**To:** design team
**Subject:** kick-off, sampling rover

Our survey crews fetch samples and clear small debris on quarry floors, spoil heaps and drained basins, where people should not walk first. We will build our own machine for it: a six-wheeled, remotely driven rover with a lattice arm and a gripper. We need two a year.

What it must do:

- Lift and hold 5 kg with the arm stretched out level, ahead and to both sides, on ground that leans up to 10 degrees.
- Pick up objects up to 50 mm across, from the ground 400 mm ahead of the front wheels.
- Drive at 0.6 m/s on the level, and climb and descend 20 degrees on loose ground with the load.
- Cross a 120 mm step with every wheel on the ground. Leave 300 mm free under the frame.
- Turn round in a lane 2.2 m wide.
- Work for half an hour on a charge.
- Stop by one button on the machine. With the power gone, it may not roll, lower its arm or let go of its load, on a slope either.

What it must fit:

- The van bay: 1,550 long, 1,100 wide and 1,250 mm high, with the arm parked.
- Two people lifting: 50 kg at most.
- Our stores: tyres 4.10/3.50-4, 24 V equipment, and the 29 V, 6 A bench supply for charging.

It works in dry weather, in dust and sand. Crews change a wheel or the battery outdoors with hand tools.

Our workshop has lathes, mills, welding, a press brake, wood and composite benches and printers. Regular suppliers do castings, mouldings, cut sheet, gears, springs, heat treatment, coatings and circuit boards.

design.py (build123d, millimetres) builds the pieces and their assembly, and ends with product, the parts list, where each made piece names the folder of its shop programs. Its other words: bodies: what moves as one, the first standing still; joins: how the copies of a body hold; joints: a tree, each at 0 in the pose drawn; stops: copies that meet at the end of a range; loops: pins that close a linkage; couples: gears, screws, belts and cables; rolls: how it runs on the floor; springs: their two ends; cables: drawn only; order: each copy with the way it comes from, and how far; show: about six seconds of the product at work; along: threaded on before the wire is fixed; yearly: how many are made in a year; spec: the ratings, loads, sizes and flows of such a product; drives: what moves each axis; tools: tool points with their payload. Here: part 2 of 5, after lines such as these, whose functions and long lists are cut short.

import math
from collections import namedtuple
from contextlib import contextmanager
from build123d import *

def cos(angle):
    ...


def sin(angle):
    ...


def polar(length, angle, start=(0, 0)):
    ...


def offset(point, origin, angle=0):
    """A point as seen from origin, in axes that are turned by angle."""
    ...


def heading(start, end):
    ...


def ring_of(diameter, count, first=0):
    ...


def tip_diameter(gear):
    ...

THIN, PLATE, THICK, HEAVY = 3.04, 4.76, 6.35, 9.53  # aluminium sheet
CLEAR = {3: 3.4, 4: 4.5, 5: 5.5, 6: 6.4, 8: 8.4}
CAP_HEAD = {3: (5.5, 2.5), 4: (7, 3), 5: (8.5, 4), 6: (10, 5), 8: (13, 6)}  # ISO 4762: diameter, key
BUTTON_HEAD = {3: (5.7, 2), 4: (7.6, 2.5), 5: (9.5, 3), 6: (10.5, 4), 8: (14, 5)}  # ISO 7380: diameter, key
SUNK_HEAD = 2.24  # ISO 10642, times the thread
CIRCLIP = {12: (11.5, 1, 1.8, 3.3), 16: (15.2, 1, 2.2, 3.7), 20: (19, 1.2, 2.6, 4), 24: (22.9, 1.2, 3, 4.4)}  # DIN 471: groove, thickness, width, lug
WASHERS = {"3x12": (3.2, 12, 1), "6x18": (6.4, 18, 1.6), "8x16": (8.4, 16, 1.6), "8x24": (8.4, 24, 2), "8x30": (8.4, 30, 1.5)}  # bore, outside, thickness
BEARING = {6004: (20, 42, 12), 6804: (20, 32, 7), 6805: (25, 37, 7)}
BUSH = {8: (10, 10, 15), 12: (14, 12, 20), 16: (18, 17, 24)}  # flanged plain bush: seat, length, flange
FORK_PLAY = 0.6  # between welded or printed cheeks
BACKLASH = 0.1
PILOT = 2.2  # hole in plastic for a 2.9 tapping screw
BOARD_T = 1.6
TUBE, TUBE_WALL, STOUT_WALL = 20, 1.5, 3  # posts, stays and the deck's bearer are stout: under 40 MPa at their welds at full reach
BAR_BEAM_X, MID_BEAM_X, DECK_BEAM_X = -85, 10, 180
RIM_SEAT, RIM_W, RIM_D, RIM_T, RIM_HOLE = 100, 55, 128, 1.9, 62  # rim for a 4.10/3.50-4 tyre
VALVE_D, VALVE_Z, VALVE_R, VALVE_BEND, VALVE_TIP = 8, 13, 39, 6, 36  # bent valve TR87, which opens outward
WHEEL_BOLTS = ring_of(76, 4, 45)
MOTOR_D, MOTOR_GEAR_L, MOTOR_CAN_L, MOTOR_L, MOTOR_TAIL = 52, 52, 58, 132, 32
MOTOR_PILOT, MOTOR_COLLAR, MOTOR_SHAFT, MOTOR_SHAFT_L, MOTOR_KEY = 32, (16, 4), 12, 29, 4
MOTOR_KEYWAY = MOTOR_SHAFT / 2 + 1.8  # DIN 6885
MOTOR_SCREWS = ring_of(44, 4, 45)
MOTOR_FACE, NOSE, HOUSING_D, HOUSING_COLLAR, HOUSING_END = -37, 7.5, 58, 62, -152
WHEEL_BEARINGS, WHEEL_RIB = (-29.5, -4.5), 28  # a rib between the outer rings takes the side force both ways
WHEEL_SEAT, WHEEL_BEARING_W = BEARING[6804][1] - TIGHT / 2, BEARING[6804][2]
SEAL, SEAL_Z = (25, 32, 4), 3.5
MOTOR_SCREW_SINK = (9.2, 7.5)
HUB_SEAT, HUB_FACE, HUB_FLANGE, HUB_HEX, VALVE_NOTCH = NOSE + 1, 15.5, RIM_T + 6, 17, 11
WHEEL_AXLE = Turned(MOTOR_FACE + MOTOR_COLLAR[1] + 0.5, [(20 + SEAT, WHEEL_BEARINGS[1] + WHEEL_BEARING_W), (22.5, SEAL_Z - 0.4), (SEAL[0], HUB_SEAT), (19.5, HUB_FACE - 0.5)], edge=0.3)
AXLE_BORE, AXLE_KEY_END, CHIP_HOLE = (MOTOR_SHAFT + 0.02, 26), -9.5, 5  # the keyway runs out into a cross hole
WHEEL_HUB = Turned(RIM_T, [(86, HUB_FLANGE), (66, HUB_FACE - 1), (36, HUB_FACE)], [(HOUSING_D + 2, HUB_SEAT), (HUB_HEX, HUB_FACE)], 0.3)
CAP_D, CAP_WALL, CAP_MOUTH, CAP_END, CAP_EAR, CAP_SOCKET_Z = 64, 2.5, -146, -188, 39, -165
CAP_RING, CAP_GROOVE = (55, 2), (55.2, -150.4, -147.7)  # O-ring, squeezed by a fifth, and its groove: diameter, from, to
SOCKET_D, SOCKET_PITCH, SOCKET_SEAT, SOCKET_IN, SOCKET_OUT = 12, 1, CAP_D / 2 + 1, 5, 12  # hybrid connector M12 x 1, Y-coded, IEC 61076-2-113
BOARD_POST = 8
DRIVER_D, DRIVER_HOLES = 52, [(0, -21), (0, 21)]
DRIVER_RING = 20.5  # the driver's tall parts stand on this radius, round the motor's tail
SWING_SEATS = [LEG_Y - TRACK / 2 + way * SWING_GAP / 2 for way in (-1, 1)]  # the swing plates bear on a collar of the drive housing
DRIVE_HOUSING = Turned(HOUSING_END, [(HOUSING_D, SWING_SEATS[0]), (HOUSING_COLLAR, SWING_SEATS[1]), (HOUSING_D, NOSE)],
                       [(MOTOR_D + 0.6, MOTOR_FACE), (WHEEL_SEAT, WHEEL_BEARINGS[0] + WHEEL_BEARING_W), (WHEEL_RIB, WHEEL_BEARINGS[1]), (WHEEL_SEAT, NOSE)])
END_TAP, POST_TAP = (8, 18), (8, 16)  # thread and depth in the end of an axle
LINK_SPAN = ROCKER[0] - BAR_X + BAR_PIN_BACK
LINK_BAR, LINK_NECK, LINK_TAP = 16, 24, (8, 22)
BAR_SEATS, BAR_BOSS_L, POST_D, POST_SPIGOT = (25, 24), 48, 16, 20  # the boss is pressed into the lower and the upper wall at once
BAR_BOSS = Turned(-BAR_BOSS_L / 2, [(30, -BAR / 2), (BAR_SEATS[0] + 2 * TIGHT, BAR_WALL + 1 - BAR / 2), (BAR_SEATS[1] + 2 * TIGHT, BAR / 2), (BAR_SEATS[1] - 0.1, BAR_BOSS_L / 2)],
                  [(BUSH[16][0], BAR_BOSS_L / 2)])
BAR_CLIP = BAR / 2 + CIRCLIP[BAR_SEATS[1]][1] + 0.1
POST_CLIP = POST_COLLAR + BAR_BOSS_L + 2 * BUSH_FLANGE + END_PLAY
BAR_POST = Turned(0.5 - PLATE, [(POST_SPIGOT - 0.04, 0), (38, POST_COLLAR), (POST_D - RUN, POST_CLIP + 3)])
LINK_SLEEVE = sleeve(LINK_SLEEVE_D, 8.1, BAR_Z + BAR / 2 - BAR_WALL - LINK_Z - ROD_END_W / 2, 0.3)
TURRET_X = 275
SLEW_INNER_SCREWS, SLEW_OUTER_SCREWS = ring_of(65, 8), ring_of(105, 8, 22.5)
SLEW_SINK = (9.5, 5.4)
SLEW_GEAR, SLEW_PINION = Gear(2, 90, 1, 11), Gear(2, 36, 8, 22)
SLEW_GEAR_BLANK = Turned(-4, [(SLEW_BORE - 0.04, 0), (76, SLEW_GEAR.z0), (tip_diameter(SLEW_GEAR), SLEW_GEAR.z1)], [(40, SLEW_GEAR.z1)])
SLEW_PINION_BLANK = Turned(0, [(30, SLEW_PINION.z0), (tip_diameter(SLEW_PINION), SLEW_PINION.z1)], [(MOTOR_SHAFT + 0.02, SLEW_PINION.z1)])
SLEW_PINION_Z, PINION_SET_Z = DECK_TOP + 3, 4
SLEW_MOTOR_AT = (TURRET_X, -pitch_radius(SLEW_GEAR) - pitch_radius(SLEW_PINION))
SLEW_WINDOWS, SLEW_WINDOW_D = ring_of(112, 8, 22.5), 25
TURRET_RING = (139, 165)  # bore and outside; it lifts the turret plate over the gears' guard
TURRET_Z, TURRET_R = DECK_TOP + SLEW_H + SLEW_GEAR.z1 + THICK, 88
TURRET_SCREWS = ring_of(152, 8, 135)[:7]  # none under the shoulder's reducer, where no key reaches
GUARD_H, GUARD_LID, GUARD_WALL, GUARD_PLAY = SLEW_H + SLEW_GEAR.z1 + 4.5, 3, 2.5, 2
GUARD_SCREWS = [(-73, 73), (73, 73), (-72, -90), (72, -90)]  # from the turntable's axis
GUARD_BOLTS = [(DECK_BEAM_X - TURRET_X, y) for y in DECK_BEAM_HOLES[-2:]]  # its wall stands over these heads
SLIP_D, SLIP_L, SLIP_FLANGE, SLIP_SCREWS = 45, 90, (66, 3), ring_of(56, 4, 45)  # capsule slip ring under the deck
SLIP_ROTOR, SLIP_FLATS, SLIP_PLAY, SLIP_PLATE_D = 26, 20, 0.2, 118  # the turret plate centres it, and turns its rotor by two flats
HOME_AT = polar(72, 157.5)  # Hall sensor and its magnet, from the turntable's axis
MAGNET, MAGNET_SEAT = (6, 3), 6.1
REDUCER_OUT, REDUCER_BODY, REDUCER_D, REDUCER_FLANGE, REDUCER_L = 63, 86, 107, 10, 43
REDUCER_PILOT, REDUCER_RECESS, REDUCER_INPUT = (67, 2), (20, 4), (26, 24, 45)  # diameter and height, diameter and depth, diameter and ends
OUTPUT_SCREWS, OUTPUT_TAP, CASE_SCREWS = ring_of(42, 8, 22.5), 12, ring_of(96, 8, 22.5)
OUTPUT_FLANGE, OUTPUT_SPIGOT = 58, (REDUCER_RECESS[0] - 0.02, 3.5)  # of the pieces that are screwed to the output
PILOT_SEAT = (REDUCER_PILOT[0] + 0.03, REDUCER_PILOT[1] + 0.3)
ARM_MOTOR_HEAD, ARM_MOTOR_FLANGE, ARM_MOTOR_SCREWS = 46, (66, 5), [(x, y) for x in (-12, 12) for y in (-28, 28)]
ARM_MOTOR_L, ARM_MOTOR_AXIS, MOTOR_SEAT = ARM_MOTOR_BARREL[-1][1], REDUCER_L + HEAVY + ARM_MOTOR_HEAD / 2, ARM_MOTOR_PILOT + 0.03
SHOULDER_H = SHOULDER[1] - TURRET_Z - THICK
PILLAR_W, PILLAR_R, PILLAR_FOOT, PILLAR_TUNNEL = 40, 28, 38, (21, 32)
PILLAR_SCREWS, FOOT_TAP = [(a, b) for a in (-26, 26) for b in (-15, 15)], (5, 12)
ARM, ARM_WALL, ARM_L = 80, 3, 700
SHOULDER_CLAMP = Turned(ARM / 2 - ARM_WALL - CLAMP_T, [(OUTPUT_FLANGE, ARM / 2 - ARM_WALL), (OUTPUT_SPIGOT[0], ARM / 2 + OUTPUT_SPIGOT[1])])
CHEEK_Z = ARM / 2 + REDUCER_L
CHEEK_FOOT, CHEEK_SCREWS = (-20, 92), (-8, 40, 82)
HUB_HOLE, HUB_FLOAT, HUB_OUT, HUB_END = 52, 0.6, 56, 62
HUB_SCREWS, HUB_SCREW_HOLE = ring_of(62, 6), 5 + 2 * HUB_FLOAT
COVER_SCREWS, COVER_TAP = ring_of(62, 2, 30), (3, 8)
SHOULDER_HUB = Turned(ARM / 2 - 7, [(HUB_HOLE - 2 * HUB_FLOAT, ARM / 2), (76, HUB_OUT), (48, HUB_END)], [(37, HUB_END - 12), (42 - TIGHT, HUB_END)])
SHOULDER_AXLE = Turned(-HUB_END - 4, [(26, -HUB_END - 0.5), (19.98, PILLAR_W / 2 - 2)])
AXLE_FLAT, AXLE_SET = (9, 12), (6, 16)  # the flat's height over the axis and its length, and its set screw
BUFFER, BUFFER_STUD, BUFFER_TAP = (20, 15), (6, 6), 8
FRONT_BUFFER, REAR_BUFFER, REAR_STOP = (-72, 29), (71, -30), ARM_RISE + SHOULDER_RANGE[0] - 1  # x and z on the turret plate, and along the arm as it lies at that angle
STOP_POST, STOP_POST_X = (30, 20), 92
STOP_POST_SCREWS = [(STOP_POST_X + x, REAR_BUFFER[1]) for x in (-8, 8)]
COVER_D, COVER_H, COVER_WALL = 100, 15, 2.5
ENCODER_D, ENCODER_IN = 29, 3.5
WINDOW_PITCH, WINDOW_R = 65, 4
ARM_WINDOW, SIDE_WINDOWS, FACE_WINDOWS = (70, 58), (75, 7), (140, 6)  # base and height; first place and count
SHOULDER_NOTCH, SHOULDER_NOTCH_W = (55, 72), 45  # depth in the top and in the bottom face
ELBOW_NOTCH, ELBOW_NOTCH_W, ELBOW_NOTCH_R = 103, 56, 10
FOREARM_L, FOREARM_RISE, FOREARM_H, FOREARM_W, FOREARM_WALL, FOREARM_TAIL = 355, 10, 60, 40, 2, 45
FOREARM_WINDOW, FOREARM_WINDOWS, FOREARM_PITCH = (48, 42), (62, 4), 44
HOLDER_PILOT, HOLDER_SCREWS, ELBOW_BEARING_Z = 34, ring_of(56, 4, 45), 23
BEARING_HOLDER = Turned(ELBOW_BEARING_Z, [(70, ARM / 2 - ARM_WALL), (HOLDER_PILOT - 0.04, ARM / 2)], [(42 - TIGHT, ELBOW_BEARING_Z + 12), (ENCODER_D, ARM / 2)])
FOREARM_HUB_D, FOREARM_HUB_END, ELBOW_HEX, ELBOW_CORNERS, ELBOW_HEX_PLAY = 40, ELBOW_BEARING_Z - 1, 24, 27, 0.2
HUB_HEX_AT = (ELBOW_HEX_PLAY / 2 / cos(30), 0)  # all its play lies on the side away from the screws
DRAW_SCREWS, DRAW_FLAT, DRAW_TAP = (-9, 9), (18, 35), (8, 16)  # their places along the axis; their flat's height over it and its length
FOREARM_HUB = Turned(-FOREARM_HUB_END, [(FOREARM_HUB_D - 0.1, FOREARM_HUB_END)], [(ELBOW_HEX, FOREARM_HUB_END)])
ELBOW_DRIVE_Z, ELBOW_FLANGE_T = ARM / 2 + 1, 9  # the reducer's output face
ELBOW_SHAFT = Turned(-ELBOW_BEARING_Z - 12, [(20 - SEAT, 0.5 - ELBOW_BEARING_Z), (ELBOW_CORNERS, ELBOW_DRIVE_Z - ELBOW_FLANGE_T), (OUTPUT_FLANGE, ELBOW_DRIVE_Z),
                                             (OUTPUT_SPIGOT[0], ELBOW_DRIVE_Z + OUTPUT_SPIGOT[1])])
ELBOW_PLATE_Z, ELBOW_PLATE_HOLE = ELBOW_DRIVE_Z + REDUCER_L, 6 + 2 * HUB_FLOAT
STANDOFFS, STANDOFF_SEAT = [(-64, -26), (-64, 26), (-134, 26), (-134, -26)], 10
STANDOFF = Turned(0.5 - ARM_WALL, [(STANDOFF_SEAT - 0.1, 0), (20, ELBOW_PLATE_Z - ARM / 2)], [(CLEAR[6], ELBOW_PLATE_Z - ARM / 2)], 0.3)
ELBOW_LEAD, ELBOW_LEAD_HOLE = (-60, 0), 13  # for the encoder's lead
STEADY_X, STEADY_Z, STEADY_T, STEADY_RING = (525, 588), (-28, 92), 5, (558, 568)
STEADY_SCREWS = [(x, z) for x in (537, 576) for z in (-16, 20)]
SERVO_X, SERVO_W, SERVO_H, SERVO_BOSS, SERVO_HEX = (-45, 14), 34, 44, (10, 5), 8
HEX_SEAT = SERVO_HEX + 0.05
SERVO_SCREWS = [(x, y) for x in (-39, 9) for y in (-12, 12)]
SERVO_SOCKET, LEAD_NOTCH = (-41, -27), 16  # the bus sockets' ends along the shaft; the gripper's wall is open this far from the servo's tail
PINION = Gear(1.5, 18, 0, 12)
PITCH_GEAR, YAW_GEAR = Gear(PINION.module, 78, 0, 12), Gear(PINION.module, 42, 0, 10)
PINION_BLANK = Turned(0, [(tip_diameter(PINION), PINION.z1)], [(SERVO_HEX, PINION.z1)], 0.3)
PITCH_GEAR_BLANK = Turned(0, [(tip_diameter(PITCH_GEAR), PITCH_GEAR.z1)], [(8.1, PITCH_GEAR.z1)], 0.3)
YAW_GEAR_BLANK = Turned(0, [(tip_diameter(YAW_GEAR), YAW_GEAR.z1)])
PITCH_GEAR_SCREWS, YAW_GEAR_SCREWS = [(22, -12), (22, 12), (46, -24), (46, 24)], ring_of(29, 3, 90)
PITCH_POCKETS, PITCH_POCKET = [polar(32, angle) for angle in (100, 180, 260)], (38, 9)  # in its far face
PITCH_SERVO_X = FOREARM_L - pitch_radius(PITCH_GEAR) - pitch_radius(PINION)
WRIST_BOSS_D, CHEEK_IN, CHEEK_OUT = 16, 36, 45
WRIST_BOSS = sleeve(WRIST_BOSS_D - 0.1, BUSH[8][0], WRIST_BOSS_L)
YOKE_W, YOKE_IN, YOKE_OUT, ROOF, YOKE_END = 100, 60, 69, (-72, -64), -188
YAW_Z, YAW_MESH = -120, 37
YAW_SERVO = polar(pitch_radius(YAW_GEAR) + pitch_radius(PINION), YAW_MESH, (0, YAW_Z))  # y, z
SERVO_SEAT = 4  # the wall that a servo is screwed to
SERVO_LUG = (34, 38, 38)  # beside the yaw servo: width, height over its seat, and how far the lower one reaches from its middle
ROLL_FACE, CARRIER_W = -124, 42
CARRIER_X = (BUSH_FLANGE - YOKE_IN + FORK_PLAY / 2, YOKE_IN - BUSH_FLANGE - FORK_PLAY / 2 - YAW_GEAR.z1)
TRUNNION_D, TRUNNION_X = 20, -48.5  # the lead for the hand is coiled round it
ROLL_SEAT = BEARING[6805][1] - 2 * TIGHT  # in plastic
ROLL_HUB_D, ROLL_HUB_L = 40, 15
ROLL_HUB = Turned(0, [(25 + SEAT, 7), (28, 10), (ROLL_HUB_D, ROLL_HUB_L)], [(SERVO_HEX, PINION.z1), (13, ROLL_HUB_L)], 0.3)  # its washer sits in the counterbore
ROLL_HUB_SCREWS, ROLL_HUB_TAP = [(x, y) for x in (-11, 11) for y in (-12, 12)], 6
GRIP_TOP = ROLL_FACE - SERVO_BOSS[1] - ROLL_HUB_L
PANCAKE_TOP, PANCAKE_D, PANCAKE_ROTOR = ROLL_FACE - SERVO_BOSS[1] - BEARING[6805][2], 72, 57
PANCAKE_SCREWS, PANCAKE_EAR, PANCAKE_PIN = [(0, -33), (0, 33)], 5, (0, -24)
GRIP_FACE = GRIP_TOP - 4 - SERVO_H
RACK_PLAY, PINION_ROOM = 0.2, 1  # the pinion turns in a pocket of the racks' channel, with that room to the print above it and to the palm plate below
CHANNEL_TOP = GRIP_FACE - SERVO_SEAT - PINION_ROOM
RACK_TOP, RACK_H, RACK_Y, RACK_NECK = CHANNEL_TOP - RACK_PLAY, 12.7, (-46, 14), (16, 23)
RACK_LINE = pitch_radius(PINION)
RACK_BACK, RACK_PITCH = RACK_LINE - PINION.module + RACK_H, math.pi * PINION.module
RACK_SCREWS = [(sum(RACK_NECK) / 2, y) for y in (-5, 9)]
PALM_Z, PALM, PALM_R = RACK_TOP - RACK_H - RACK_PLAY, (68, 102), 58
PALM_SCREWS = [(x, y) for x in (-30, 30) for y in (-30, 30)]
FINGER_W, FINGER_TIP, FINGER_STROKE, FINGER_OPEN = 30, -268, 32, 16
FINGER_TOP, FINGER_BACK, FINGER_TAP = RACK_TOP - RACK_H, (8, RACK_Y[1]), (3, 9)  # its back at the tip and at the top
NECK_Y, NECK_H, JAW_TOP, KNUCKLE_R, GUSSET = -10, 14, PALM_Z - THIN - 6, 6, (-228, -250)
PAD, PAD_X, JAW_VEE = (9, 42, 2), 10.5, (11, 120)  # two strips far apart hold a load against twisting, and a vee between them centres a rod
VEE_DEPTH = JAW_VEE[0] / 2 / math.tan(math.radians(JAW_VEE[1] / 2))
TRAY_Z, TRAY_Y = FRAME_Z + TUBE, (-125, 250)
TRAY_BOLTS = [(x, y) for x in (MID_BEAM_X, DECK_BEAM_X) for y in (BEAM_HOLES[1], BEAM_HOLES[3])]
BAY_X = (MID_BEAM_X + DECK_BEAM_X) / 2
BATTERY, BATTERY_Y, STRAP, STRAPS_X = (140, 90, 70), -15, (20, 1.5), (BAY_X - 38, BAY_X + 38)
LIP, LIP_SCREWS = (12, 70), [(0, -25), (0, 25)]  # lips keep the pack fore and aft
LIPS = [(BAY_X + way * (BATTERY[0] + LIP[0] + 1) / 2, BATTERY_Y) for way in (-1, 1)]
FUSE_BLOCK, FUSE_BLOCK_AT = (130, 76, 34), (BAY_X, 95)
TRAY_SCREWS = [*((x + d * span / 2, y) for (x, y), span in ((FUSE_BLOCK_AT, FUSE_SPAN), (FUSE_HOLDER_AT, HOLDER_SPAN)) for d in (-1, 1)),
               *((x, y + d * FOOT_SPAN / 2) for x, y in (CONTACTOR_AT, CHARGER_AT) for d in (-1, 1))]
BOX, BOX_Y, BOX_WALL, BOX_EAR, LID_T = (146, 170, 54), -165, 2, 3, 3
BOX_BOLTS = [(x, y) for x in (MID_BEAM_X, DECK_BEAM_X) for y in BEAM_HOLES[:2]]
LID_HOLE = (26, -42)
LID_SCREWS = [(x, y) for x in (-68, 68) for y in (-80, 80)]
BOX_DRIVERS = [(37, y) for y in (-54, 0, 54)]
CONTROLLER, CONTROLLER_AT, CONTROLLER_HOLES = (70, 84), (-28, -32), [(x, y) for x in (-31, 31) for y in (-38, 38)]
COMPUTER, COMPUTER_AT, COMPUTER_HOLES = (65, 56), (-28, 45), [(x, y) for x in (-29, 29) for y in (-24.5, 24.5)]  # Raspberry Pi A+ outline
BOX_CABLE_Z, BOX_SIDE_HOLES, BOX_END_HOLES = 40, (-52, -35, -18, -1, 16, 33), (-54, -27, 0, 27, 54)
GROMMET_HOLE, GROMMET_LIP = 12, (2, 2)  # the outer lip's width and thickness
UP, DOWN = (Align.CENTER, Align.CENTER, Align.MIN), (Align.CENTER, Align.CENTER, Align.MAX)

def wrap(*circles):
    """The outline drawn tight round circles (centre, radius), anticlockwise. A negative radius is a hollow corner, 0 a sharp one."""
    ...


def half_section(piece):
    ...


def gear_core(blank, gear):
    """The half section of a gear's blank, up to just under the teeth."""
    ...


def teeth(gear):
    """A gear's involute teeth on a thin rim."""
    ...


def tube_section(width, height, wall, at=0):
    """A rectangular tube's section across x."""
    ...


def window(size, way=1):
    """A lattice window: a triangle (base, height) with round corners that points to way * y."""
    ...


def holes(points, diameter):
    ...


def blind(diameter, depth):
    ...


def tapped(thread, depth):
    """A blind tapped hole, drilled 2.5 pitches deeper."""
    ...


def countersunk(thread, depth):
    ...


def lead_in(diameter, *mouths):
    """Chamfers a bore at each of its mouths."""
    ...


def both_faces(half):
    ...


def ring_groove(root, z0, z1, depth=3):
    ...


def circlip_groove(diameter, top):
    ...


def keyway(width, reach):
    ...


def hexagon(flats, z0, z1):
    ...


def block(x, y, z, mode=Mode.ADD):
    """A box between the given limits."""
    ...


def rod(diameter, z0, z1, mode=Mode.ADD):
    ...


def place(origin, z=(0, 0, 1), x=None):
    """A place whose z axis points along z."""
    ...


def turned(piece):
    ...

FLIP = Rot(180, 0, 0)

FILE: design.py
def make_bar_boss():
    with BuildPart() as boss:
        revolve(half_section(BAR_BOSS), Axis.Z)
        circlip_groove(BAR_SEATS[1], BAR_CLIP)
    return boss.part


def make_bar_post():
    with BuildPart() as post:
        revolve(half_section(BAR_POST), Axis.Z)
        circlip_groove(POST_D, POST_CLIP + CIRCLIP[POST_D][1] + 0.1)
        with Locations(Pos(0, 0, BAR_POST.start) * FLIP):
            tapped(*POST_TAP)
    return post.part


def make_link_sleeve():
    return turned(LINK_SLEEVE)


def make_link():
    half = LINK_SPAN / 2 - LINK_NECK
    with BuildPart() as link:
        Box(2 * half, LINK_BAR, LINK_BAR)
        with Locations(place((half, 0, 0), (1, 0, 0)), place((-half, 0, 0), (-1, 0, 0))):
            tapped(*LINK_TAP)
    return link.part


# ================================================================ wheel drives and wheels
def make_drive_housing():
    rib = WHEEL_BEARINGS[0] + WHEEL_BEARING_W
    with BuildPart() as housing:
        revolve(half_section(DRIVE_HOUSING), Axis.Z)
        rod(WHEEL_SEAT, rib, rib + 1)  # the rib's inner edge lies too deep for a chamfer
        Hole(WHEEL_RIB / 2)
        ring_groove(*CAP_GROOVE)
        with Locations(*((x, y, NOSE) for x, y in MOTOR_SCREWS)):
            blind(CLEAR[5], NOSE - MOTOR_FACE)
            blind(*MOTOR_SCREW_SINK)
    return housing.part


def make_wheel_axle():
    end = WHEEL_AXLE.outside[-1][1]
    with BuildPart() as axle:
        revolve(half_section(WHEEL_AXLE), Axis.Z)
        circlip_groove(20, WHEEL_BEARINGS[0])
        with BuildSketch(Plane.XY.offset(HUB_SEAT)):
            Circle(SEAL[0] / 2)
            RegularPolygon(HUB_HEX / 2, 6, major_radius=False, mode=Mode.SUBTRACT)
        extrude(amount=end - HUB_SEAT, mode=Mode.SUBTRACT)
        with Locations((0, 0, end)):
            tapped(*POST_TAP)
        with Locations(Pos(0, 0, WHEEL_AXLE.start) * FLIP):
            blind(*AXLE_BORE)
            lead_in(AXLE_BORE[0], (0, 0))
        block((0, MOTOR_KEYWAY), (-MOTOR_KEY / 2, MOTOR_KEY / 2), (WHEEL_AXLE.start, AXLE_KEY_END), Mode.SUBTRACT)
        with Locations(place((0, 0, AXLE_KEY_END + CHIP_HOLE / 10), (-1, 0, 0))):
            blind(CHIP_HOLE, SEAL[0])
    return axle.part


def make_wheel_hub():
    with BuildPart() as hub:
        revolve(half_section(WHEEL_HUB), Axis.Z)
        add(hexagon(HUB_HEX + 0.05, HUB_SEAT, HUB_FACE), mode=Mode.SUBTRACT)
        holes([(VALVE_R, 0)], VALVE_NOTCH)  # it goes on past the valve
        holes(WHEEL_BOLTS, 5)  # tapped
    return hub.part


RIM_FLARE = 12  # the flange leans out so far, for the spinning roller


def rim_line(depth=0):
    """The rim half's face toward the tyre, or the parallel line depth inside the sheet: (radius, z) from the hole to the flange's edge."""
    seat, web_bend, flange_bend = RIM_SEAT / 2, 5, 2.5
    knee = (seat + flange_bend, RIM_W / 2 - flange_bend)
    start = polar(flange_bend + depth, 90 + RIM_FLARE, knee)
    with BuildLine() as line:
        Line((RIM_HOLE / 2, depth), (seat - web_bend, depth))
        CenterArc((seat - web_bend, web_bend), web_bend - depth, -90, 90)
        Line((seat - depth, web_bend), (seat - depth, knee[1]))
        CenterArc(knee, flange_bend + depth, 180, RIM_FLARE - 90)
        Line(start, polar(RIM_D / 2 - knee[0], RIM_FLARE, start))
    return line.wire()


def rim_half(valve):
    outer, inner = rim_line(), rim_line(RIM_T)
    with BuildPart() as rim:
        with BuildSketch(Plane.XZ):
            with BuildLine():
                add([outer, inner])
                Line(outer @ 0, inner @ 0)
                Line(outer @ 1, inner @ 1)
            make_face()
        revolve(axis=Axis.Z)
        holes(WHEEL_BOLTS, CLEAR[5])
        if valve:
            with Locations(place((RIM_SEAT, 0, VALVE_Z), (1, 0, 0))):
                blind(VALVE_D + 2, RIM_SEAT)
    return rim.part


def make_rim_half():
    return rim_half(True)


def make_inner_rim_half():
    return rim_half(False)


CAP_SOCKET, CAP_EARS = place((-SOCKET_SEAT, 0, CAP_SOCKET_Z), (-1, 0, 0)), ring_of(2 * CAP_EAR, 2, 90)


def make_motor_cap():
    seat, floor = SWING_SEATS[0] - PLATE, CAP_END + CAP_WALL
    with BuildPart() as cap:
        rod(CAP_D, CAP_END, CAP_MOUTH)
        fillet(cap.edges().group_by(Axis.Z)[0], 4)
        with Locations(*CAP_EARS):
            rod(10, HOUSING_END, seat)
        block((-5, 5), (-CAP_EAR, CAP_EAR), (HOUSING_END, CAP_MOUTH))
        with Locations(CAP_SOCKET):
            rod(SOCKET_D + 8, -SOCKET_IN, 0)  # a flat for the socket's seal
        rod(HOUSING_D + 0.4, HOUSING_END - 0.3, CAP_MOUTH, Mode.SUBTRACT)
        lead_in(HOUSING_D + 0.4, (0, 0, CAP_MOUTH))
        rod(DRIVER_D + 4, floor, HOUSING_END, Mode.SUBTRACT)
        with Locations(CAP_SOCKET):
            blind(SOCKET_D - SOCKET_PITCH, SOCKET_IN + 2)  # sintered at the core's size, and tapped
        with Locations(*CAP_EARS):
            rod(CLEAR[4], HOUSING_END, seat, Mode.SUBTRACT)
        with Locations(*((x, y, floor) for x, y in DRIVER_HOLES)):
            board_post()
    return cap.part


def board_post():
    rod(7, 0, BOARD_POST)
    rod(PILOT, -0.8, BOARD_POST, Mode.SUBTRACT)


def make_driver_board():
    with BuildPart() as board:
        rod(DRIVER_D, 0, BOARD_T)
        holes(DRIVER_HOLES, 3.2)
        holes([(-DRIVER_RING, y) for y in (-2.7, 2.7)], 1.75)  # for the supply's wires
    return board.part


# ================================================================ turntable
def make_slew_gear():
    with BuildPart() as gear:
        revolve(gear_core(SLEW_GEAR_BLANK, SLEW_GEAR), Axis.Z)
        holes(SLEW_WINDOWS, SLEW_WINDOW_D)
        holes(TURRET_SCREWS, 5)  # tapped
        with Locations(*((x, y, SLEW_GEAR.z1) for x, y in SLEW_INNER_SCREWS)):
            Hole(CLEAR[5] / 2)
            blind(*SLEW_SINK)
        with Locations(Pos(*HOME_MAGNET, SLEW_GEAR.z0) * FLIP):
            blind(MAGNET_SEAT, MAGNET[1])
        add(teeth(SLEW_GEAR))
    return gear.part


HOME_MAGNET = polar(math.hypot(*HOME_AT) + 3, heading((0, 0), HOME_AT))


def make_slew_pinion():
    with BuildPart() as pinion:
        revolve(gear_core(SLEW_PINION_BLANK, SLEW_PINION), Axis.Z)
        keyway(MOTOR_KEY, MOTOR_KEYWAY)
        with Locations(place((0, 0, PINION_SET_Z), (1, 0, 0))):
            blind(4, 20)  # set screw, opposite the key
        add(teeth(SLEW_PINION))
    return pinion.part


def make_slew_guard():  # it stands on the deck, round gear and pinion
    pinion = offset(SLEW_MOTOR_AT, (TURRET_X, 0))
    around = lambda play: wrap(((0, 0), tip_diameter(SLEW_GEAR) / 2 + play), (pinion, tip_diameter(SLEW_PINION) / 2 + play))
    with BuildPart() as guard:
        extrude(around(GUARD_PLAY + GUARD_WALL), GUARD_H)
        with Locations(*GUARD_SCREWS):
            rod(18, 0, GUARD_LID)
        extrude(around(GUARD_PLAY), GUARD_H - GUARD_LID, mode=Mode.SUBTRACT)
        holes([(0, 0)], TURRET_RING[1] + 2)
        holes(GUARD_SCREWS, CLEAR[4])
        with Locations(*GUARD_BOLTS):
            rod(12, 0, 7, Mode.SUBTRACT)
    return guard.part


def make_turret_ring():
    bore, outside = TURRET_RING
    with BuildPart() as ring:
        rod(outside, 0, THICK)
        holes([(0, 0)], bore)
        holes(TURRET_SCREWS, CLEAR[5])
    return ring.part


def make_slip_ring_plate():
    with BuildPart() as plate:
        rod(SLIP_PLATE_D, 0, PLATE)
        holes([(0, 0)], SLIP_ROTOR + 6)
        holes(SLEW_OUTER_SCREWS, CLEAR[5])
        holes(SLIP_SCREWS, 4)  # tapped
    return plate.part


def flatted(play=0):
    """The end of the slip ring's rotor."""
    with BuildSketch() as sketch:
        Circle(SLIP_ROTOR / 2 + play)
        Rectangle(SLIP_FLATS + 2 * play, 2 * SLIP_ROTOR, mode=Mode.INTERSECT)
    return sketch.sketch


TURRET_FEET = [*PILLAR_SCREWS, *((-x, CHEEK_Z + HEAVY / 2) for x in CHEEK_SCREWS), *((-x, z) for x, z in STOP_POST_SCREWS)]
BUFFER_HOLE = (-FRONT_BUFFER[0], FRONT_BUFFER[1])


def make_turret_plate():
    ear, post = CHEEK_Z + HEAVY - 6, (4 - STOP_POST_X - STOP_POST[0] / 2, REAR_BUFFER[1] - STOP_POST[1] / 2 + 4)
    with BuildPart() as plate:
        extrude(wrap(((0, 0), TURRET_R), ((-CHEEK_FOOT[0] - 4, ear), 9), ((4 - CHEEK_FOOT[1], ear), 9), (post, 9)), THICK)
        extrude(flatted(SLIP_PLAY), THICK, mode=Mode.SUBTRACT)
        holes([BUFFER_HOLE], BUFFER_STUD[0])  # tapped
        with Locations(*((x, y, THICK) for x, y in TURRET_SCREWS)):
            countersunk(5, THICK)
        with Locations(*(Pos(x, y) * FLIP for x, y in TURRET_FEET)):
            countersunk(5, THICK)
    return plate.part


# ================================================================ shoulder and elbow
def pillar_outline():
    return wrap(((PILLAR_FOOT, -SHOULDER_H), 0), ((PILLAR_FOOT, 14 - SHOULDER_H), 0), ((0, 0), PILLAR_R), ((-PILLAR_FOOT, 14 - SHOULDER_H), 0), ((-PILLAR_FOOT, -SHOULDER_H), 0))


def make_pillar():
    with BuildPart() as pillar:
        extrude(pillar_outline(), PILLAR_W / 2, both=True)
        holes([(0, 0)], 20)
        lead_in(20, *both_faces(PILLAR_W / 2))
        with Locations(place((0, PILLAR_R, 0), (0, 1, 0))):
            blind(AXLE_SET[0], PILLAR_R)  # tapped
        block((-PILLAR_FOOT, PILLAR_FOOT), (-SHOULDER_H, PILLAR_TUNNEL[1] - SHOULDER_H), (-PILLAR_TUNNEL[0] / 2, PILLAR_TUNNEL[0] / 2), Mode.SUBTRACT)  # cable way
        with Locations(*(place((x, -SHOULDER_H, z), (0, -1, 0)) for x, z in PILLAR_SCREWS)):
            tapped(*FOOT_TAP)
    return pillar.part


def reducer_seat():
    """In a plate that stands on z = 0: the pilots and screws of the reducer below it and of the motor above."""
    with Locations(FLIP):
        blind(*PILOT_SEAT)
    Hole(MOTOR_SEAT / 2)
    lead_in(PILOT_SEAT[0], FLIP)
    holes(CASE_SCREWS, CLEAR[5])
    holes(ARM_MOTOR_SCREWS, 4)  # tapped


def cheek_outline():
    return wrap(((CHEEK_FOOT[1], -SHOULDER_H), 0), ((CHEEK_FOOT[1], 20 - SHOULDER_H), 0), ((0, 0), REDUCER_D / 2), ((CHEEK_FOOT[0], -SHOULDER_H), 0))


def make_cheek():
    with BuildPart() as cheek:
        extrude(cheek_outline(), HEAVY)
        reducer_seat()
        with Locations(*(place((x, -SHOULDER_H, HEAVY / 2), (0, -1, 0)) for x in CHEEK_SCREWS)):
            tapped(*FOOT_TAP)
    return cheek.part


REAR_BUFFER_PLACE = Rot(0, 0, REAR_STOP) * place((REAR_BUFFER[0], -ARM / 2 - BUFFER[1], REAR_BUFFER[1]), (0, 1, 0))


def stop_post_top(x):
    return (x * sin(REAR_STOP) - ARM / 2 - BUFFER[1]) / cos(REAR_STOP)


def make_stop_post():
    front, rear = STOP_POST_X - STOP_POST[0] / 2, STOP_POST_X + STOP_POST[0] / 2
    with BuildPart() as post:
        with BuildSketch(Plane.XY.offset(REAR_BUFFER[1])):
            Polygon((front, -SHOULDER_H), (rear, -SHOULDER_H), (rear, stop_post_top(rear)), (front, stop_post_top(front)), align=None)
        extrude(amount=STOP_POST[1] / 2, both=True)
        with Locations(REAR_BUFFER_PLACE):
            tapped(BUFFER_STUD[0], BUFFER_TAP)
        with Locations(*(place((x, -SHOULDER_H, z), (0, -1, 0)) for x, z in STOP_POST_SCREWS)):
            tapped(*FOOT_TAP)
    return post.part


def make_shoulder_axle():
    height, length = AXLE_FLAT
    with BuildPart() as axle:
        revolve(half_section(SHOULDER_AXLE), Axis.Z)
        block((-10, 10), (height, 10), (-length / 2, length / 2), Mode.SUBTRACT)
        with Locations(Pos(0, 0, SHOULDER_AXLE.start) * FLIP):
            blind(MAGNET_SEAT, MAGNET[1])
    return axle.part


def make_shoulder_clamp():
    with BuildPart() as clamp:
        revolve(half_section(SHOULDER_CLAMP), Axis.Z)
        holes(OUTPUT_SCREWS, CLEAR[8])
    return clamp.part


def make_shoulder_hub():
    with BuildPart() as hub:
        revolve(half_section(SHOULDER_HUB), Axis.Z)
        holes(HUB_SCREWS, HUB_SCREW_HOLE)
        with Locations(*((x, y, HUB_OUT) for x, y in COVER_SCREWS)):
            tapped(*COVER_TAP)
    return hub.part


def make_backing_ring():
    with BuildPart() as ring:
        rod(ARM - 2 * ARM_WALL - 2, 0, HEAVY)
        holes([(0, 0)], HUB_HOLE)
        holes(HUB_SCREWS, 5)  # tapped
    return ring.part


def make_shoulder_cover():
    with BuildPart() as cover:
        rod(COVER_D, 0, COVER_H)
        fillet(cover.edges().group_by(Axis.Z)[-1], 2.5)
        rod(COVER_D - 2 * COVER_WALL, 0, COVER_H - COVER_WALL, Mode.SUBTRACT)
        with Locations(*COVER_SCREWS):
            rod(10, 0, COVER_H - 1)
            Hole(CLEAR[3] / 2)
            rod(6.2, COVER_H - 5, COVER_H, Mode.SUBTRACT)
        holes([(0, 0)], ENCODER_D + 0.4)
    return cover.part


def lattice(size, first, count, pitch=WINDOW_PITCH, way=1):
    """A row of windows along x that point up and down in turn."""
    with BuildSketch() as sketch:
        for k in (0, 1):
            with Locations(*((first + n * pitch, 0) for n in range(k, count, 2))):
                add(window(size, way * (1 - 2 * k)))
    return sketch.sketch


def notch(x0, x1, width, radius):
    with BuildSketch() as sketch:
        with Locations(((x0 + x1) / 2, 0)):
            SlotOverall(x1 - x0, width) if radius == width / 2 else RectangleRounded(x1 - x0, width, radius)
    return sketch.sketch


def arm_notches(depth):
    return [notch(-ARM, depth, SHOULDER_NOTCH_W, SHOULDER_NOTCH_W / 2), notch(ARM_L - ELBOW_NOTCH, ARM_L + ARM, ELBOW_NOTCH_W, ELBOW_NOTCH_R)]


def at_elbow(*points):
    return [(ARM_L + x, y) for x, y in points]


FAR_WALL_HOLES = [(REDUCER_RECESS[0], [(0, 0)]), (CLEAR[8], OUTPUT_SCREWS), (OUTPUT_FLANGE + 2, at_elbow((0, 0))), (STANDOFF_SEAT, at_elbow(*STANDOFFS))]
NEAR_WALL_HOLES = [(HUB_HOLE, [(0, 0)]), (CLEAR[5], HUB_SCREWS + at_elbow(*HOLDER_SCREWS)), (HOLDER_PILOT, at_elbow((0, 0))), (ELBOW_LEAD_HOLE, at_elbow(ELBOW_LEAD))]

def make_upper_arm():
    top, bottom = Plane((0, ARM / 2, 0), (1, 0, 0), (0, -1, 0)), Plane((0, ARM_WALL - ARM / 2, 0), (1, 0, 0), (0, -1, 0))
    with BuildPart() as arm:
        extrude(tube_section(ARM, ARM, ARM_WALL, -ARM / 2), ARM_L + ARM)
        with BuildSketch():
            SlotCenterPoint((ARM_L / 2, 0), (0, 0), ARM + 0.02)
        extrude(amount=ARM, both=True, mode=Mode.INTERSECT)
        extrude(lattice(ARM_WINDOW, *SIDE_WINDOWS, way=-1), ARM, dir=(0, 0, 1), both=True, mode=Mode.SUBTRACT)
        for face, depth in zip((top, bottom), SHOULDER_NOTCH):
            with BuildSketch(face):
                add([lattice(ARM_WINDOW, *FACE_WINDOWS), *arm_notches(depth)])
            extrude(amount=ARM_WALL, dir=face.z_dir, mode=Mode.SUBTRACT)
        for side, cuts in ((Pos(0, 0, ARM / 2), FAR_WALL_HOLES), (Pos(0, 0, ARM_WALL - ARM / 2), NEAR_WALL_HOLES)):
            for diameter, points in cuts:
                with Locations(*(side * Pos(*where) for where in points)):
                    blind(diameter, ARM_WALL)
        with Locations(*(place((x, ARM / 2, z), (0, 1, 0)) for x, z in STEADY_SCREWS)):
            blind(CLEAR[4], ARM_WALL)
    return arm.part


def make_bearing_holder():
    with BuildPart() as holder:
        revolve(half_section(BEARING_HOLDER), Axis.Z)
        holes(HOLDER_SCREWS, 5)  # tapped
    return holder.part


def elbow_plate_outline():
    with BuildSketch() as sketch:
        add(wrap(((0, 0), REDUCER_D / 2), *((where, 10) for where in STANDOFFS[2:])))
        add(notch(STANDOFFS[2][0] + 12, STANDOFFS[0][0] - 8, 36, 10), mode=Mode.SUBTRACT)
    return sketch.sketch


def make_elbow_plate():
    with BuildPart() as plate:
        extrude(elbow_plate_outline(), HEAVY)
        reducer_seat()
        holes(STANDOFFS, ELBOW_PLATE_HOLE)
    return plate.part


def make_standoff():
    return turned(STANDOFF)


def make_nut_plate():
    with BuildPart() as plate:
        extrude(wrap(*((where, 8) for where in STANDOFFS)), THICK)
        extrude(notch(STANDOFFS[2][0] + 6, STANDOFFS[0][0] - 6, 38, 10), THICK, mode=Mode.SUBTRACT)
        holes(STANDOFFS, 6)  # tapped
    return plate.part


def draw_screws(height):
    """They come from the forearm's elbow end."""
    return [place((-height, 0, z), (-1, 0, 0)) for z in DRAW_SCREWS]


def make_elbow_shaft():
    with BuildPart() as shaft:
        revolve(half_section(ELBOW_SHAFT), Axis.Z)
        with BuildSketch(Plane.XY.offset(FOREARM_HUB_END)):
            Circle(ELBOW_CORNERS)
            RegularPolygon(ELBOW_HEX / 2, 6, major_radius=False, mode=Mode.SUBTRACT)
        extrude(amount=ELBOW_SHAFT.start - FOREARM_HUB_END, mode=Mode.SUBTRACT)
        holes(OUTPUT_SCREWS, CLEAR[8])
        with Locations(*draw_screws(ELBOW_CORNERS / 2)):
            tapped(*DRAW_TAP)
        with Locations(Pos(0, 0, ELBOW_SHAFT.start) * FLIP):
            blind(MAGNET_SEAT, MAGNET[1])
    return shaft.part


def make_motor_steady():
    top, axis = ARM / 2 + STEADY_T, ELBOW_DRIVE_Z + ARM_MOTOR_AXIS
    with BuildPart() as steady:
        with BuildSketch(Plane((0, top, 0), (1, 0, 0), (0, -1, 0))):
            with Locations((sum(STEADY_X) / 2, sum(STEADY_Z) / 2)):
                RectangleRounded(STEADY_X[1] - STEADY_X[0], STEADY_Z[1] - STEADY_Z[0], 6)
            with Locations((sum(STEADY_X) / 2, 2)):
                SlotOverall(44, 8, mode=Mode.SUBTRACT)  # for cable ties
        extrude(amount=STEADY_T)
        with BuildSketch(Plane.YZ.offset(STEADY_RING[0])):  # a strut and a ring hold the motor's tail
            Polygon((top, STEADY_Z[1]), (top, STEADY_Z[1] + 8), (10, axis + 12), (10, axis - 4), (ARM / 2, STEADY_Z[1] + 4), (ARM / 2, STEADY_Z[1]), align=None)
            with Locations((0, axis)):
                Circle(MOTOR_TAIL / 2 + 4)
                Circle((MOTOR_TAIL + FORK_PLAY) / 2, mode=Mode.SUBTRACT)
        extrude(amount=STEADY_RING[1] - STEADY_RING[0], dir=(1, 0, 0))
        with Locations(*(place((x, top, z), (0, 1, 0)) for x, z in STEADY_SCREWS)):
            blind(CLEAR[4], STEADY_T)
    return steady.part


def servo_window():
    return notch(PITCH_SERVO_X + SERVO_X[0] - 8, PITCH_SERVO_X + SERVO_X[1] + 1, SERVO_W + 2, WINDOW_R)


PITCH_SERVO_SCREWS = [(PITCH_SERVO_X + x, y) for x, y in SERVO_SCREWS]


def make_forearm():
    with BuildPart() as forearm:
        extrude(tube_section(FOREARM_H, FOREARM_W, FOREARM_WALL, -FOREARM_H / 2), FOREARM_H / 2 + FOREARM_L + FOREARM_TAIL)
        with BuildSketch():
            SlotCenterPoint((FOREARM_L, 0), (0, 0), FOREARM_H + 0.02)
        extrude(amount=FOREARM_W, both=True, mode=Mode.INTERSECT)
        extrude(lattice(FOREARM_WINDOW, *FOREARM_WINDOWS, FOREARM_PITCH), FOREARM_W, dir=(0, 0, 1), both=True, mode=Mode.SUBTRACT)
        extrude(servo_window(), FOREARM_W, dir=(0, 0, -1), mode=Mode.SUBTRACT)
        holes([(0, 0)], FOREARM_HUB_D)
        holes([(FOREARM_L, 0)], WRIST_BOSS_D)
        holes([(PITCH_SERVO_X, 0)], SERVO_BOSS[0] + 0.2)
        holes(PITCH_SERVO_SCREWS, CLEAR[3])
    return forearm.part


def make_forearm_hub():
    height, length = DRAW_FLAT
    with BuildPart() as hub:
        revolve(half_section(FOREARM_HUB), Axis.Z)
        with Locations(HUB_HEX_AT):
            add(hexagon(ELBOW_HEX + ELBOW_HEX_PLAY, -FOREARM_HUB_END, FOREARM_HUB_END), mode=Mode.SUBTRACT)
        block((-FOREARM_HUB_D, -height), (-FOREARM_HUB_D / 2, FOREARM_HUB_D / 2), (-length / 2, length / 2), Mode.SUBTRACT)
        with Locations(*draw_screws(height)):
            blind(CLEAR[DRAW_TAP[0]], height)
    return hub.part


# ================================================================ wrist and gripper
def make_wrist_boss():
    return turned(WRIST_BOSS)


def make_pinion():
    with BuildPart() as pinion:
        revolve(gear_core(PINION_BLANK, PINION), Axis.Z)
        add(hexagon(HEX_SEAT, PINION.z0, PINION.z1), mode=Mode.SUBTRACT)
        add(teeth(PINION))
    return pinion.part


def make_pitch_gear():
    with BuildPart() as gear:
        revolve(gear_core(PITCH_GEAR_BLANK, PITCH_GEAR), Axis.Z)
        holes(PITCH_GEAR_SCREWS, 4)  # tapped
        with Locations(*((x, y, PITCH_GEAR.z1) for x, y in PITCH_POCKETS)):
            blind(*PITCH_POCKET)
        add(teeth(PITCH_GEAR))
    return gear.part


def make_yaw_gear():
    with BuildPart() as gear:
        revolve(gear_core(YAW_GEAR_BLANK, YAW_GEAR), Axis.Z)
        holes([(0, 0)], 6)  # tapped
        with Locations(*(Pos(x, y) * FLIP for x, y in YAW_GEAR_SCREWS)):
            countersunk(4, YAW_GEAR.z1)
        add(teeth(YAW_GEAR))
    return gear.part


YAW_SERVO_PLACE = place((YOKE_IN + SERVO_SEAT, *YAW_SERVO), (-1, 0, 0), (0, 1, 0))
YAW_GEAR_PLACE = place((CARRIER_X[1] + YAW_GEAR.z1, 0, YAW_Z), (-1, 0, 0), (0, 1, 0))
ROLL_SERVO_PLACE = Pos(0, 0, ROLL_FACE) * FLIP
GRIP_SERVO_PLACE = place((0, 0, GRIP_FACE), (0, 0, -1), (0, 1, 0))
YAW_ENDS = [place((way * YOKE_IN, 0, YAW_Z), (-way, 0, 0)) for way in (1, -1)]
ROOF_HOLE = (-53, -20, 12)  # x, y and diameter of the cable way


def servo_seat():
    """Clearance for a servo's boss and its four countersunk screws, in the servo's own axes."""
    rod(SERVO_BOSS[0] + 0.4, 0, SERVO_SEAT, Mode.SUBTRACT)
    with Locations(*((x, y, SERVO_SEAT) for x, y in SERVO_SCREWS)):
        countersunk(3, SERVO_SEAT)
        rod(7, 0, 1, Mode.SUBTRACT)


def servo_lugs():
    """The blocks above and below the yaw servo, in its own axes."""
    with BuildPart() as lugs:
        for way, reach in ((-1, ROOF[1] - YAW_SERVO[1]), (1, SERVO_LUG[2])):
            block((SERVO_X[1] - SERVO_LUG[0], SERVO_X[1]), (way * (SERVO_W / 2 + 0.5), way * reach), (-SERVO_LUG[1], 0))
        fillet(lugs.edges().group_by(Axis.Z)[0], 2)
    return lugs.part


def make_wrist_yoke():
    cheek = wrap(((0, 0), 14), ((-33, -32), 8), ((-46, ROOF[1] - 1), 0), ((YOKE_OUT - 1, ROOF[1] - 1), 0))
    with BuildPart() as yoke:
        with BuildSketch(Plane.XZ):
            Polygon((-YOKE_OUT, ROOF[1]), (-YOKE_OUT, YAW_Z - 14), (4 - YOKE_OUT, YOKE_END), (YOKE_OUT - 4, YOKE_END), (YOKE_OUT, YAW_Z - 14), (YOKE_OUT, ROOF[1]), align=None)
            with Locations((0, ROOF[0] - 100)):
                RectangleRounded(2 * YOKE_IN, 200, 3, mode=Mode.SUBTRACT)
        extrude(amount=YOKE_W / 2, both=True)
        fillet(yoke.edges().filter_by(Axis.X).group_by(Axis.Z)[0], 10)
        for y in (-CHEEK_IN, CHEEK_OUT):
            extrude(Plane.XZ.offset(-y) * cheek, CHEEK_OUT - CHEEK_IN, dir=(0, -1, 0))
        with Locations(place((0, 0, 0), (0, -1, 0))):
            rod(20, CHEEK_IN - PITCH_GEAR.z1, CHEEK_IN)  # the near cheek's thrust boss
            Hole(4)  # reamed
        with Locations(*(place((across, CHEEK_OUT, -down), (0, 1, 0)) for down, across in PITCH_GEAR_SCREWS)):
            blind(CLEAR[4], CHEEK_OUT - CHEEK_IN)
        with Locations(YAW_SERVO_PLACE):
            add(servo_lugs())
            block((SERVO_X[0] - 0.5, SERVO_X[1] + 5), (-SERVO_W / 2 - 0.5, SERVO_W / 2 + 0.5), (-SERVO_H, 0), Mode.SUBTRACT)
            servo_seat()
            with Locations(*SERVO_SCREWS):
                rod(4, 2 * YOKE_IN, 2 * YOKE_OUT, Mode.SUBTRACT)  # for the driver, through the rear wall
        with Locations(*YAW_ENDS):
            blind(BUSH[8][0], YOKE_OUT - YOKE_IN)
            lead_in(BUSH[8][0], (0, 0))
        with Locations((*ROOF_HOLE[:2], ROOF[1])):
            blind(ROOF_HOLE[2], ROOF[1] - ROOF[0])
    return yoke.part


def make_yaw_carrier():
    floor, wall_top = ROLL_FACE - SERVO_SEAT, YAW_Z + 16
    seat = ROLL_FACE - SERVO_BOSS[1]
    with BuildPart() as carrier:
        block((TRUNNION_X, 24), (-CARRIER_W / 2, CARRIER_W / 2), (floor, wall_top))
        fillet(carrier.edges().filter_by(Axis.Z), 4)
        with Locations(place((0, 0, YAW_Z), (1, 0, 0))):
            rod(TRUNNION_D, CARRIER_X[0], SERVO_X[0] - 0.4)
            rod(CARRIER_W - 2, 21, CARRIER_X[1])
        rod(47, PANCAKE_TOP, floor + 2)
        extrude(Plane.XY.offset(PANCAKE_TOP) * wrap(*((where, 4.5) for where in PANCAKE_SCREWS)), PANCAKE_EAR, dir=(0, 0, 1))
        holes(PANCAKE_SCREWS, CLEAR[3])
        block((SERVO_X[0] - 0.4, SERVO_X[1] + 0.4), (-SERVO_W / 2 - 0.4, SERVO_W / 2 + 0.4), (ROLL_FACE, wall_top), Mode.SUBTRACT)
        rod(ROLL_SEAT, PANCAKE_TOP, seat, Mode.SUBTRACT)
        lead_in(BEARING[6805][1], Pos(0, 0, PANCAKE_TOP) * FLIP)
        rod(PANCAKE_D + 1, GRIP_TOP, PANCAKE_TOP, Mode.SUBTRACT)
        rod(33, seat, floor, Mode.SUBTRACT)
        with Locations(ROLL_SERVO_PLACE):
            servo_seat()
        with Locations(place((CARRIER_X[0], 0, YAW_Z), (-1, 0, 0))):
            blind(7, 10)  # heat-set insert
            blind(6.4, 12)
        with Locations(YAW_GEAR_PLACE * Pos(0, 0, YAW_GEAR.z1) * FLIP):
            blind(6.4, 3)
            with Locations(*((x, -y) for x, y in YAW_GEAR_SCREWS)):
                blind(5, 8)  # heat-set inserts
                blind(4.2, 12)
    return carrier.part


def make_roll_hub():
    with BuildPart() as hub:
        revolve(half_section(ROLL_HUB), Axis.Z)
        add(hexagon(HEX_SEAT, 0, ROLL_HUB_L), mode=Mode.SUBTRACT)
        with Locations(*((x, y, ROLL_HUB_L) for x, y in ROLL_HUB_SCREWS)):
            blind(3, ROLL_HUB_TAP)  # tapped through the flange
    return hub.part


def palm_outline():
    with BuildSketch() as sketch:
        Rectangle(*PALM)
        Circle(PALM_R, mode=Mode.INTERSECT)
    return sketch.sketch


def make_gripper_body():
    with BuildPart() as body:
        with BuildSketch(Plane.XY.offset(GRIP_FACE)):
            with Locations((0, -10)):
                RectangleRounded(CARRIER_W, 62, 4)
        extrude(amount=GRIP_TOP - GRIP_FACE)
        extrude(Plane.XY.offset(PALM_Z) * palm_outline(), GRIP_FACE - PALM_Z, dir=(0, 0, 1))
        block((-SERVO_W / 2 - 0.4, SERVO_W / 2 + 0.4), (-60, SERVO_X[1] + 2), (GRIP_FACE, GRIP_FACE + SERVO_H + 0.5), Mode.SUBTRACT)
        block((-RACK_BACK - RACK_PLAY, RACK_BACK + RACK_PLAY), (RACK_Y[0], -RACK_Y[0]), (PALM_Z, CHANNEL_TOP), Mode.SUBTRACT)
        rod(tip_diameter(PINION) + 2 * PINION_ROOM, CHANNEL_TOP, CHANNEL_TOP + PINION_ROOM, Mode.SUBTRACT)
        block((-SERVO_BOSS[0] / 2 - 0.2, SERVO_BOSS[0] / 2 + 0.2), (-60, 0), (PALM_Z, GRIP_FACE), Mode.SUBTRACT)  # the servo's shaft slides in here
        rod(11, PALM_Z, GRIP_TOP, Mode.SUBTRACT)
        with Locations((*PANCAKE_PIN, GRIP_TOP)):
            blind(CLEAR[3], 4)  # it turns the slip ring's rotor
        with Locations(GRIP_SERVO_PLACE):
            servo_seat()
            block((SERVO_X[0], SERVO_X[0] + LEAD_NOTCH), (-CARRIER_W / 2, 0), SERVO_SOCKET, Mode.SUBTRACT)  # the lead enters from the side, clear of the yoke's roof
        with Locations(*(Pos(y, x, GRIP_TOP - 3.5) * FLIP for x, y in ROLL_HUB_SCREWS)):
            countersunk(3, 3.5)
            rod(CLEAR[3], 0, GRIP_TOP - PALM_Z, Mode.SUBTRACT)  # for the driver, through the palm
        with Locations(*(Pos(x, y, PALM_Z) * FLIP for x, y in PALM_SCREWS)):
            blind(PILOT, 9)
    return body.part


def make_palm_plate():
    with BuildPart() as plate:
        with BuildSketch():
            add(palm_outline())
            for way in (1, -1):
                with Locations((way * sum(RACK_NECK) / 2, way * 28)):
                    RectangleRounded(RACK_NECK[1] - RACK_NECK[0] + 0.8, 82, 1, mode=Mode.SUBTRACT)  # a finger's neck runs here
        extrude(amount=THIN)
        holes([(0, 0)], WASHERS["3x12"][1] + 2)
        holes(PALM_SCREWS, CLEAR[3])
    return plate.part


RACK_GAPS = [k * RACK_PITCH - FINGER_OPEN for k in range(-6, 7)]


def make_rack():  # drawn shut, like its finger; both open toward +y
    m, slope, gap = PINION.module, math.tan(math.radians(20)), RACK_PITCH / 4 + BACKLASH
    with BuildPart() as rack:
        block((RACK_LINE - m, RACK_BACK), RACK_Y, (RACK_TOP - RACK_H, RACK_TOP))
        with BuildSketch(Plane.XY.offset(RACK_TOP)):
            with Locations(*((RACK_LINE, y) for y in RACK_GAPS)):
                Polygon((-m, -gap - m * slope), (1.25 * m, 1.25 * m * slope - gap), (1.25 * m, gap - 1.25 * m * slope), (-m, gap + m * slope), align=None)
        extrude(amount=-RACK_H, mode=Mode.SUBTRACT)
        with Locations(*((x, y, RACK_TOP) for x, y in RACK_SCREWS)):
            countersunk(3, RACK_H)
    return rack.part


def finger_outline():
    """Seen from its pads, in x and z."""
    half, (inner, outer) = FINGER_W / 2, RACK_NECK
    return wrap(((2 - half, FINGER_TIP + 2), 2), ((half - 2, FINGER_TIP + 2), 2), ((half + 15, GUSSET[1]), -15), ((outer - 6, GUSSET[0]), 6), ((outer, FINGER_TOP), 0),
                ((inner, FINGER_TOP), 0), ((inner - KNUCKLE_R, JAW_TOP + KNUCKLE_R), -KNUCKLE_R), ((3 - half, JAW_TOP - 3), 3))


def make_finger():
    face, neck = PAD[2], FINGER_TOP - NECK_H
    with BuildPart() as finger:
        extrude(Plane.XZ.offset(-face) * finger_outline(), FINGER_BACK[1] - face, dir=(0, 1, 0))
        block(RACK_NECK, (NECK_Y, face), (neck, FINGER_TOP))
        with BuildSketch(Plane.YZ):
            Polygon((FINGER_BACK[0], FINGER_TIP), (FINGER_BACK[1], FINGER_TIP), (FINGER_BACK[1], FINGER_TOP), align=None)
        extrude(amount=FINGER_W, both=True, mode=Mode.SUBTRACT)
        with BuildSketch(Plane.XY.offset(FINGER_TIP)):
            Polygon((-JAW_VEE[0] / 2, face), (JAW_VEE[0] / 2, face), (0, face + VEE_DEPTH), align=None)
        extrude(amount=FINGER_TOP - FINGER_TIP, mode=Mode.SUBTRACT)
        with Locations(*((x, y, FINGER_TOP) for x, y in RACK_SCREWS)):
            tapped(*FINGER_TAP)
    return finger.part


def make_finger_pad():
    with BuildPart() as pad:
        with BuildSketch():
            RectangleRounded(PAD[0], PAD[1], 2)
        extrude(amount=PAD[2])
    return pad.part


# ================================================================ electrics
TRAY_LIP_SCREWS = [(x + a, y + b) for x, y in LIPS for a, b in LIP_SCREWS]


def make_tray():
    with BuildPart() as tray:
        with BuildSketch():
            with Locations((BAY_X, sum(TRAY_Y) / 2)):
                RectangleRounded(DECK_BEAM_X - MID_BEAM_X + TUBE, TRAY_Y[1] - TRAY_Y[0], 5)
            with Locations(*((x, BATTERY_Y + way * (BATTERY[1] / 2 + 2)) for x in STRAPS_X for way in (-1, 1))):
                Rectangle(STRAP[0] + 0.2, 4, mode=Mode.SUBTRACT)  # the strap wraps the bridge between two slots
            with Locations((BAY_X, TRAY_Y[0] + 32)):
                RectangleRounded(130, 38, 8, mode=Mode.SUBTRACT)
            with Locations(FUSE_BLOCK_AT):
                RectangleRounded(110, 56, 8, mode=Mode.SUBTRACT)
        extrude(amount=THIN)
        holes(TRAY_BOLTS, CLEAR[5])
        holes(TRAY_SCREWS, CLEAR[4])
        with Locations(*(Pos(x, y) * FLIP for x, y in TRAY_LIP_SCREWS)):
            countersunk(4, THIN)
    return tray.part


def make_battery_lip():
    with BuildPart() as lip:
        with BuildSketch():
            RectangleRounded(*LIP, 2)
        extrude(amount=HEAVY)
        holes(LIP_SCREWS, 4)  # tapped
    return lip.part


BOX_POSTS = [*((x + a, y + b) for x, y in BOX_DRIVERS for a, b in DRIVER_HOLES), *((CONTROLLER_AT[0] + a, CONTROLLER_AT[1] + b) for a, b in CONTROLLER_HOLES)]
BOX_GROMMETS = [*(place((x, BOX[1] / 2, BOX_CABLE_Z), (0, 1, 0)) for x in BOX_SIDE_HOLES), *(place((BOX[0] / 2, y, BOX_CABLE_Z), (1, 0, 0)) for y in BOX_END_HOLES)]
COMPUTER_POSTS = [(COMPUTER_AT[0] + a, COMPUTER_AT[1] + b) for a, b in COMPUTER_HOLES]


def make_control_box():
    length, width, height = BOX
    with BuildPart() as box:
        with BuildSketch():
            RectangleRounded(length, width, 5)
        extrude(amount=height)
        with BuildSketch(Plane.XY.offset(height)):
            RectangleRounded(DECK_BEAM_X - MID_BEAM_X + TUBE, width, 5)
        extrude(amount=-BOX_EAR)
        with BuildSketch(Plane.XY.offset(BOX_WALL)):
            RectangleRounded(length - 2 * BOX_WALL, width - 2 * BOX_WALL, 3)
            with Locations(*LID_SCREWS):
                Circle(4.5, mode=Mode.SUBTRACT)
        extrude(amount=height, mode=Mode.SUBTRACT)
        with Locations(*((x, y, height) for x, y in LID_SCREWS)):
            blind(PILOT, 10)
        with Locations(*((x, y, BOX_WALL) for x, y in BOX_POSTS)):
            board_post()
        with Locations(*((x, y, BOX_WALL) for x, y in COMPUTER_POSTS)):
            rod(6, 0, BOARD_POST)
            rod(1.7, 0, BOARD_POST, Mode.SUBTRACT)
        holes([offset(bolt, (BAY_X, BOX_Y)) for bolt in BOX_BOLTS], CLEAR[5])
        with Locations(*BOX_GROMMETS):
            blind(GROMMET_HOLE, BOX_WALL)
    return box.part


def make_box_lid():
    with BuildPart() as lid:
        with BuildSketch():
            RectangleRounded(BOX[0], BOX[1], 5)
        extrude(amount=LID_T)
        holes(LID_SCREWS, CLEAR[3])
        holes([LID_HOLE], GROMMET_HOLE)
    return lid.part


def make_controller_board():
    with BuildPart() as board:
        Box(*CONTROLLER, BOARD_T, align=UP)
        holes(CONTROLLER_HOLES, 3.2)
    return board.part


# ================================================================ bought parts
def shank(thread, length, top=0):
    tip = min(0.12 * thread, 0.6)
    rod(thread, tip - length, top)
    with Locations((0, 0, -length)):
        Cone(thread / 2 - tip, thread / 2, tip, align=UP)


def make_cap_screw(thread, length):
    head, key = CAP_HEAD[thread]
    with BuildPart() as screw:
        rod(head, 0, thread)
        chamfer(screw.edges().group_by(Axis.Z)[-1], 0.08 * thread)
        shank(thread, length)
        add(hexagon(key, 0.45 * thread, thread), mode=Mode.SUBTRACT)
    return screw.part


def domed_head(diameter, height, rim):
    with BuildSketch(Plane.XZ) as sketch:
        with BuildLine():
            Polyline((0.2 * diameter, height), (0, height), (0, 0), (diameter / 2, 0), (diameter / 2, rim))
            RadiusArc((diameter / 2, rim), (0.2 * diameter, height), -0.7 * diameter)
        make_face()
    return sketch.sketch


def make_button_screw(thread, length):
    head, key = BUTTON_HEAD[thread]
    with BuildPart() as screw:
        revolve(domed_head(head, 0.55 * thread, 0.08 * thread), Axis.Z)
        shank(thread, length)
        add(hexagon(key, 0.2 * thread, thread), mode=Mode.SUBTRACT)
    return screw.part


def make_sunk_screw(thread, length):
    head = SUNK_HEAD * thread / 2
    with BuildPart() as screw:
        Cone(thread / 2, head, head - thread / 2, align=DOWN)
        shank(thread, length, thread / 2 - head)
        add(hexagon(BUTTON_HEAD[thread][1], -0.45 * thread, 0), mode=Mode.SUBTRACT)
    return screw.part


def make_set_screw(thread, length):
    with BuildPart() as screw:
        shank(thread, length)
        add(hexagon(thread / 2, -0.45 * thread, 0), mode=Mode.SUBTRACT)
    return screw.part


def make_tapping_screw(thread, length):
    with BuildPart() as screw:
        revolve(domed_head(1.9 * thread, 0.83 * thread, 0.45 * thread), Axis.Z)
        rod(thread, 0.8 * thread - length, 0)
        with Locations((0, 0, -length)):
            Cone(0.1 * thread, thread / 2, 0.8 * thread, align=UP)
        with Locations((0, 0, 0.83 * thread), Pos(0, 0, 0.83 * thread) * Rot(0, 0, 90)):
            Box(thread, 0.2 * thread, 0.45 * thread, align=DOWN, mode=Mode.SUBTRACT)
    return screw.part


def make_shoulder_screw(length):  # ISO 7379, 8 mm, M6; the shoulder stands on z = 0
    with BuildPart() as screw:
        rod(13, length, length + 5.5)
        rod(7.97, 0, length)
        shank(6, 11)
        add(hexagon(4, length + 2.2, length + 5.5), mode=Mode.SUBTRACT)
    return screw.part
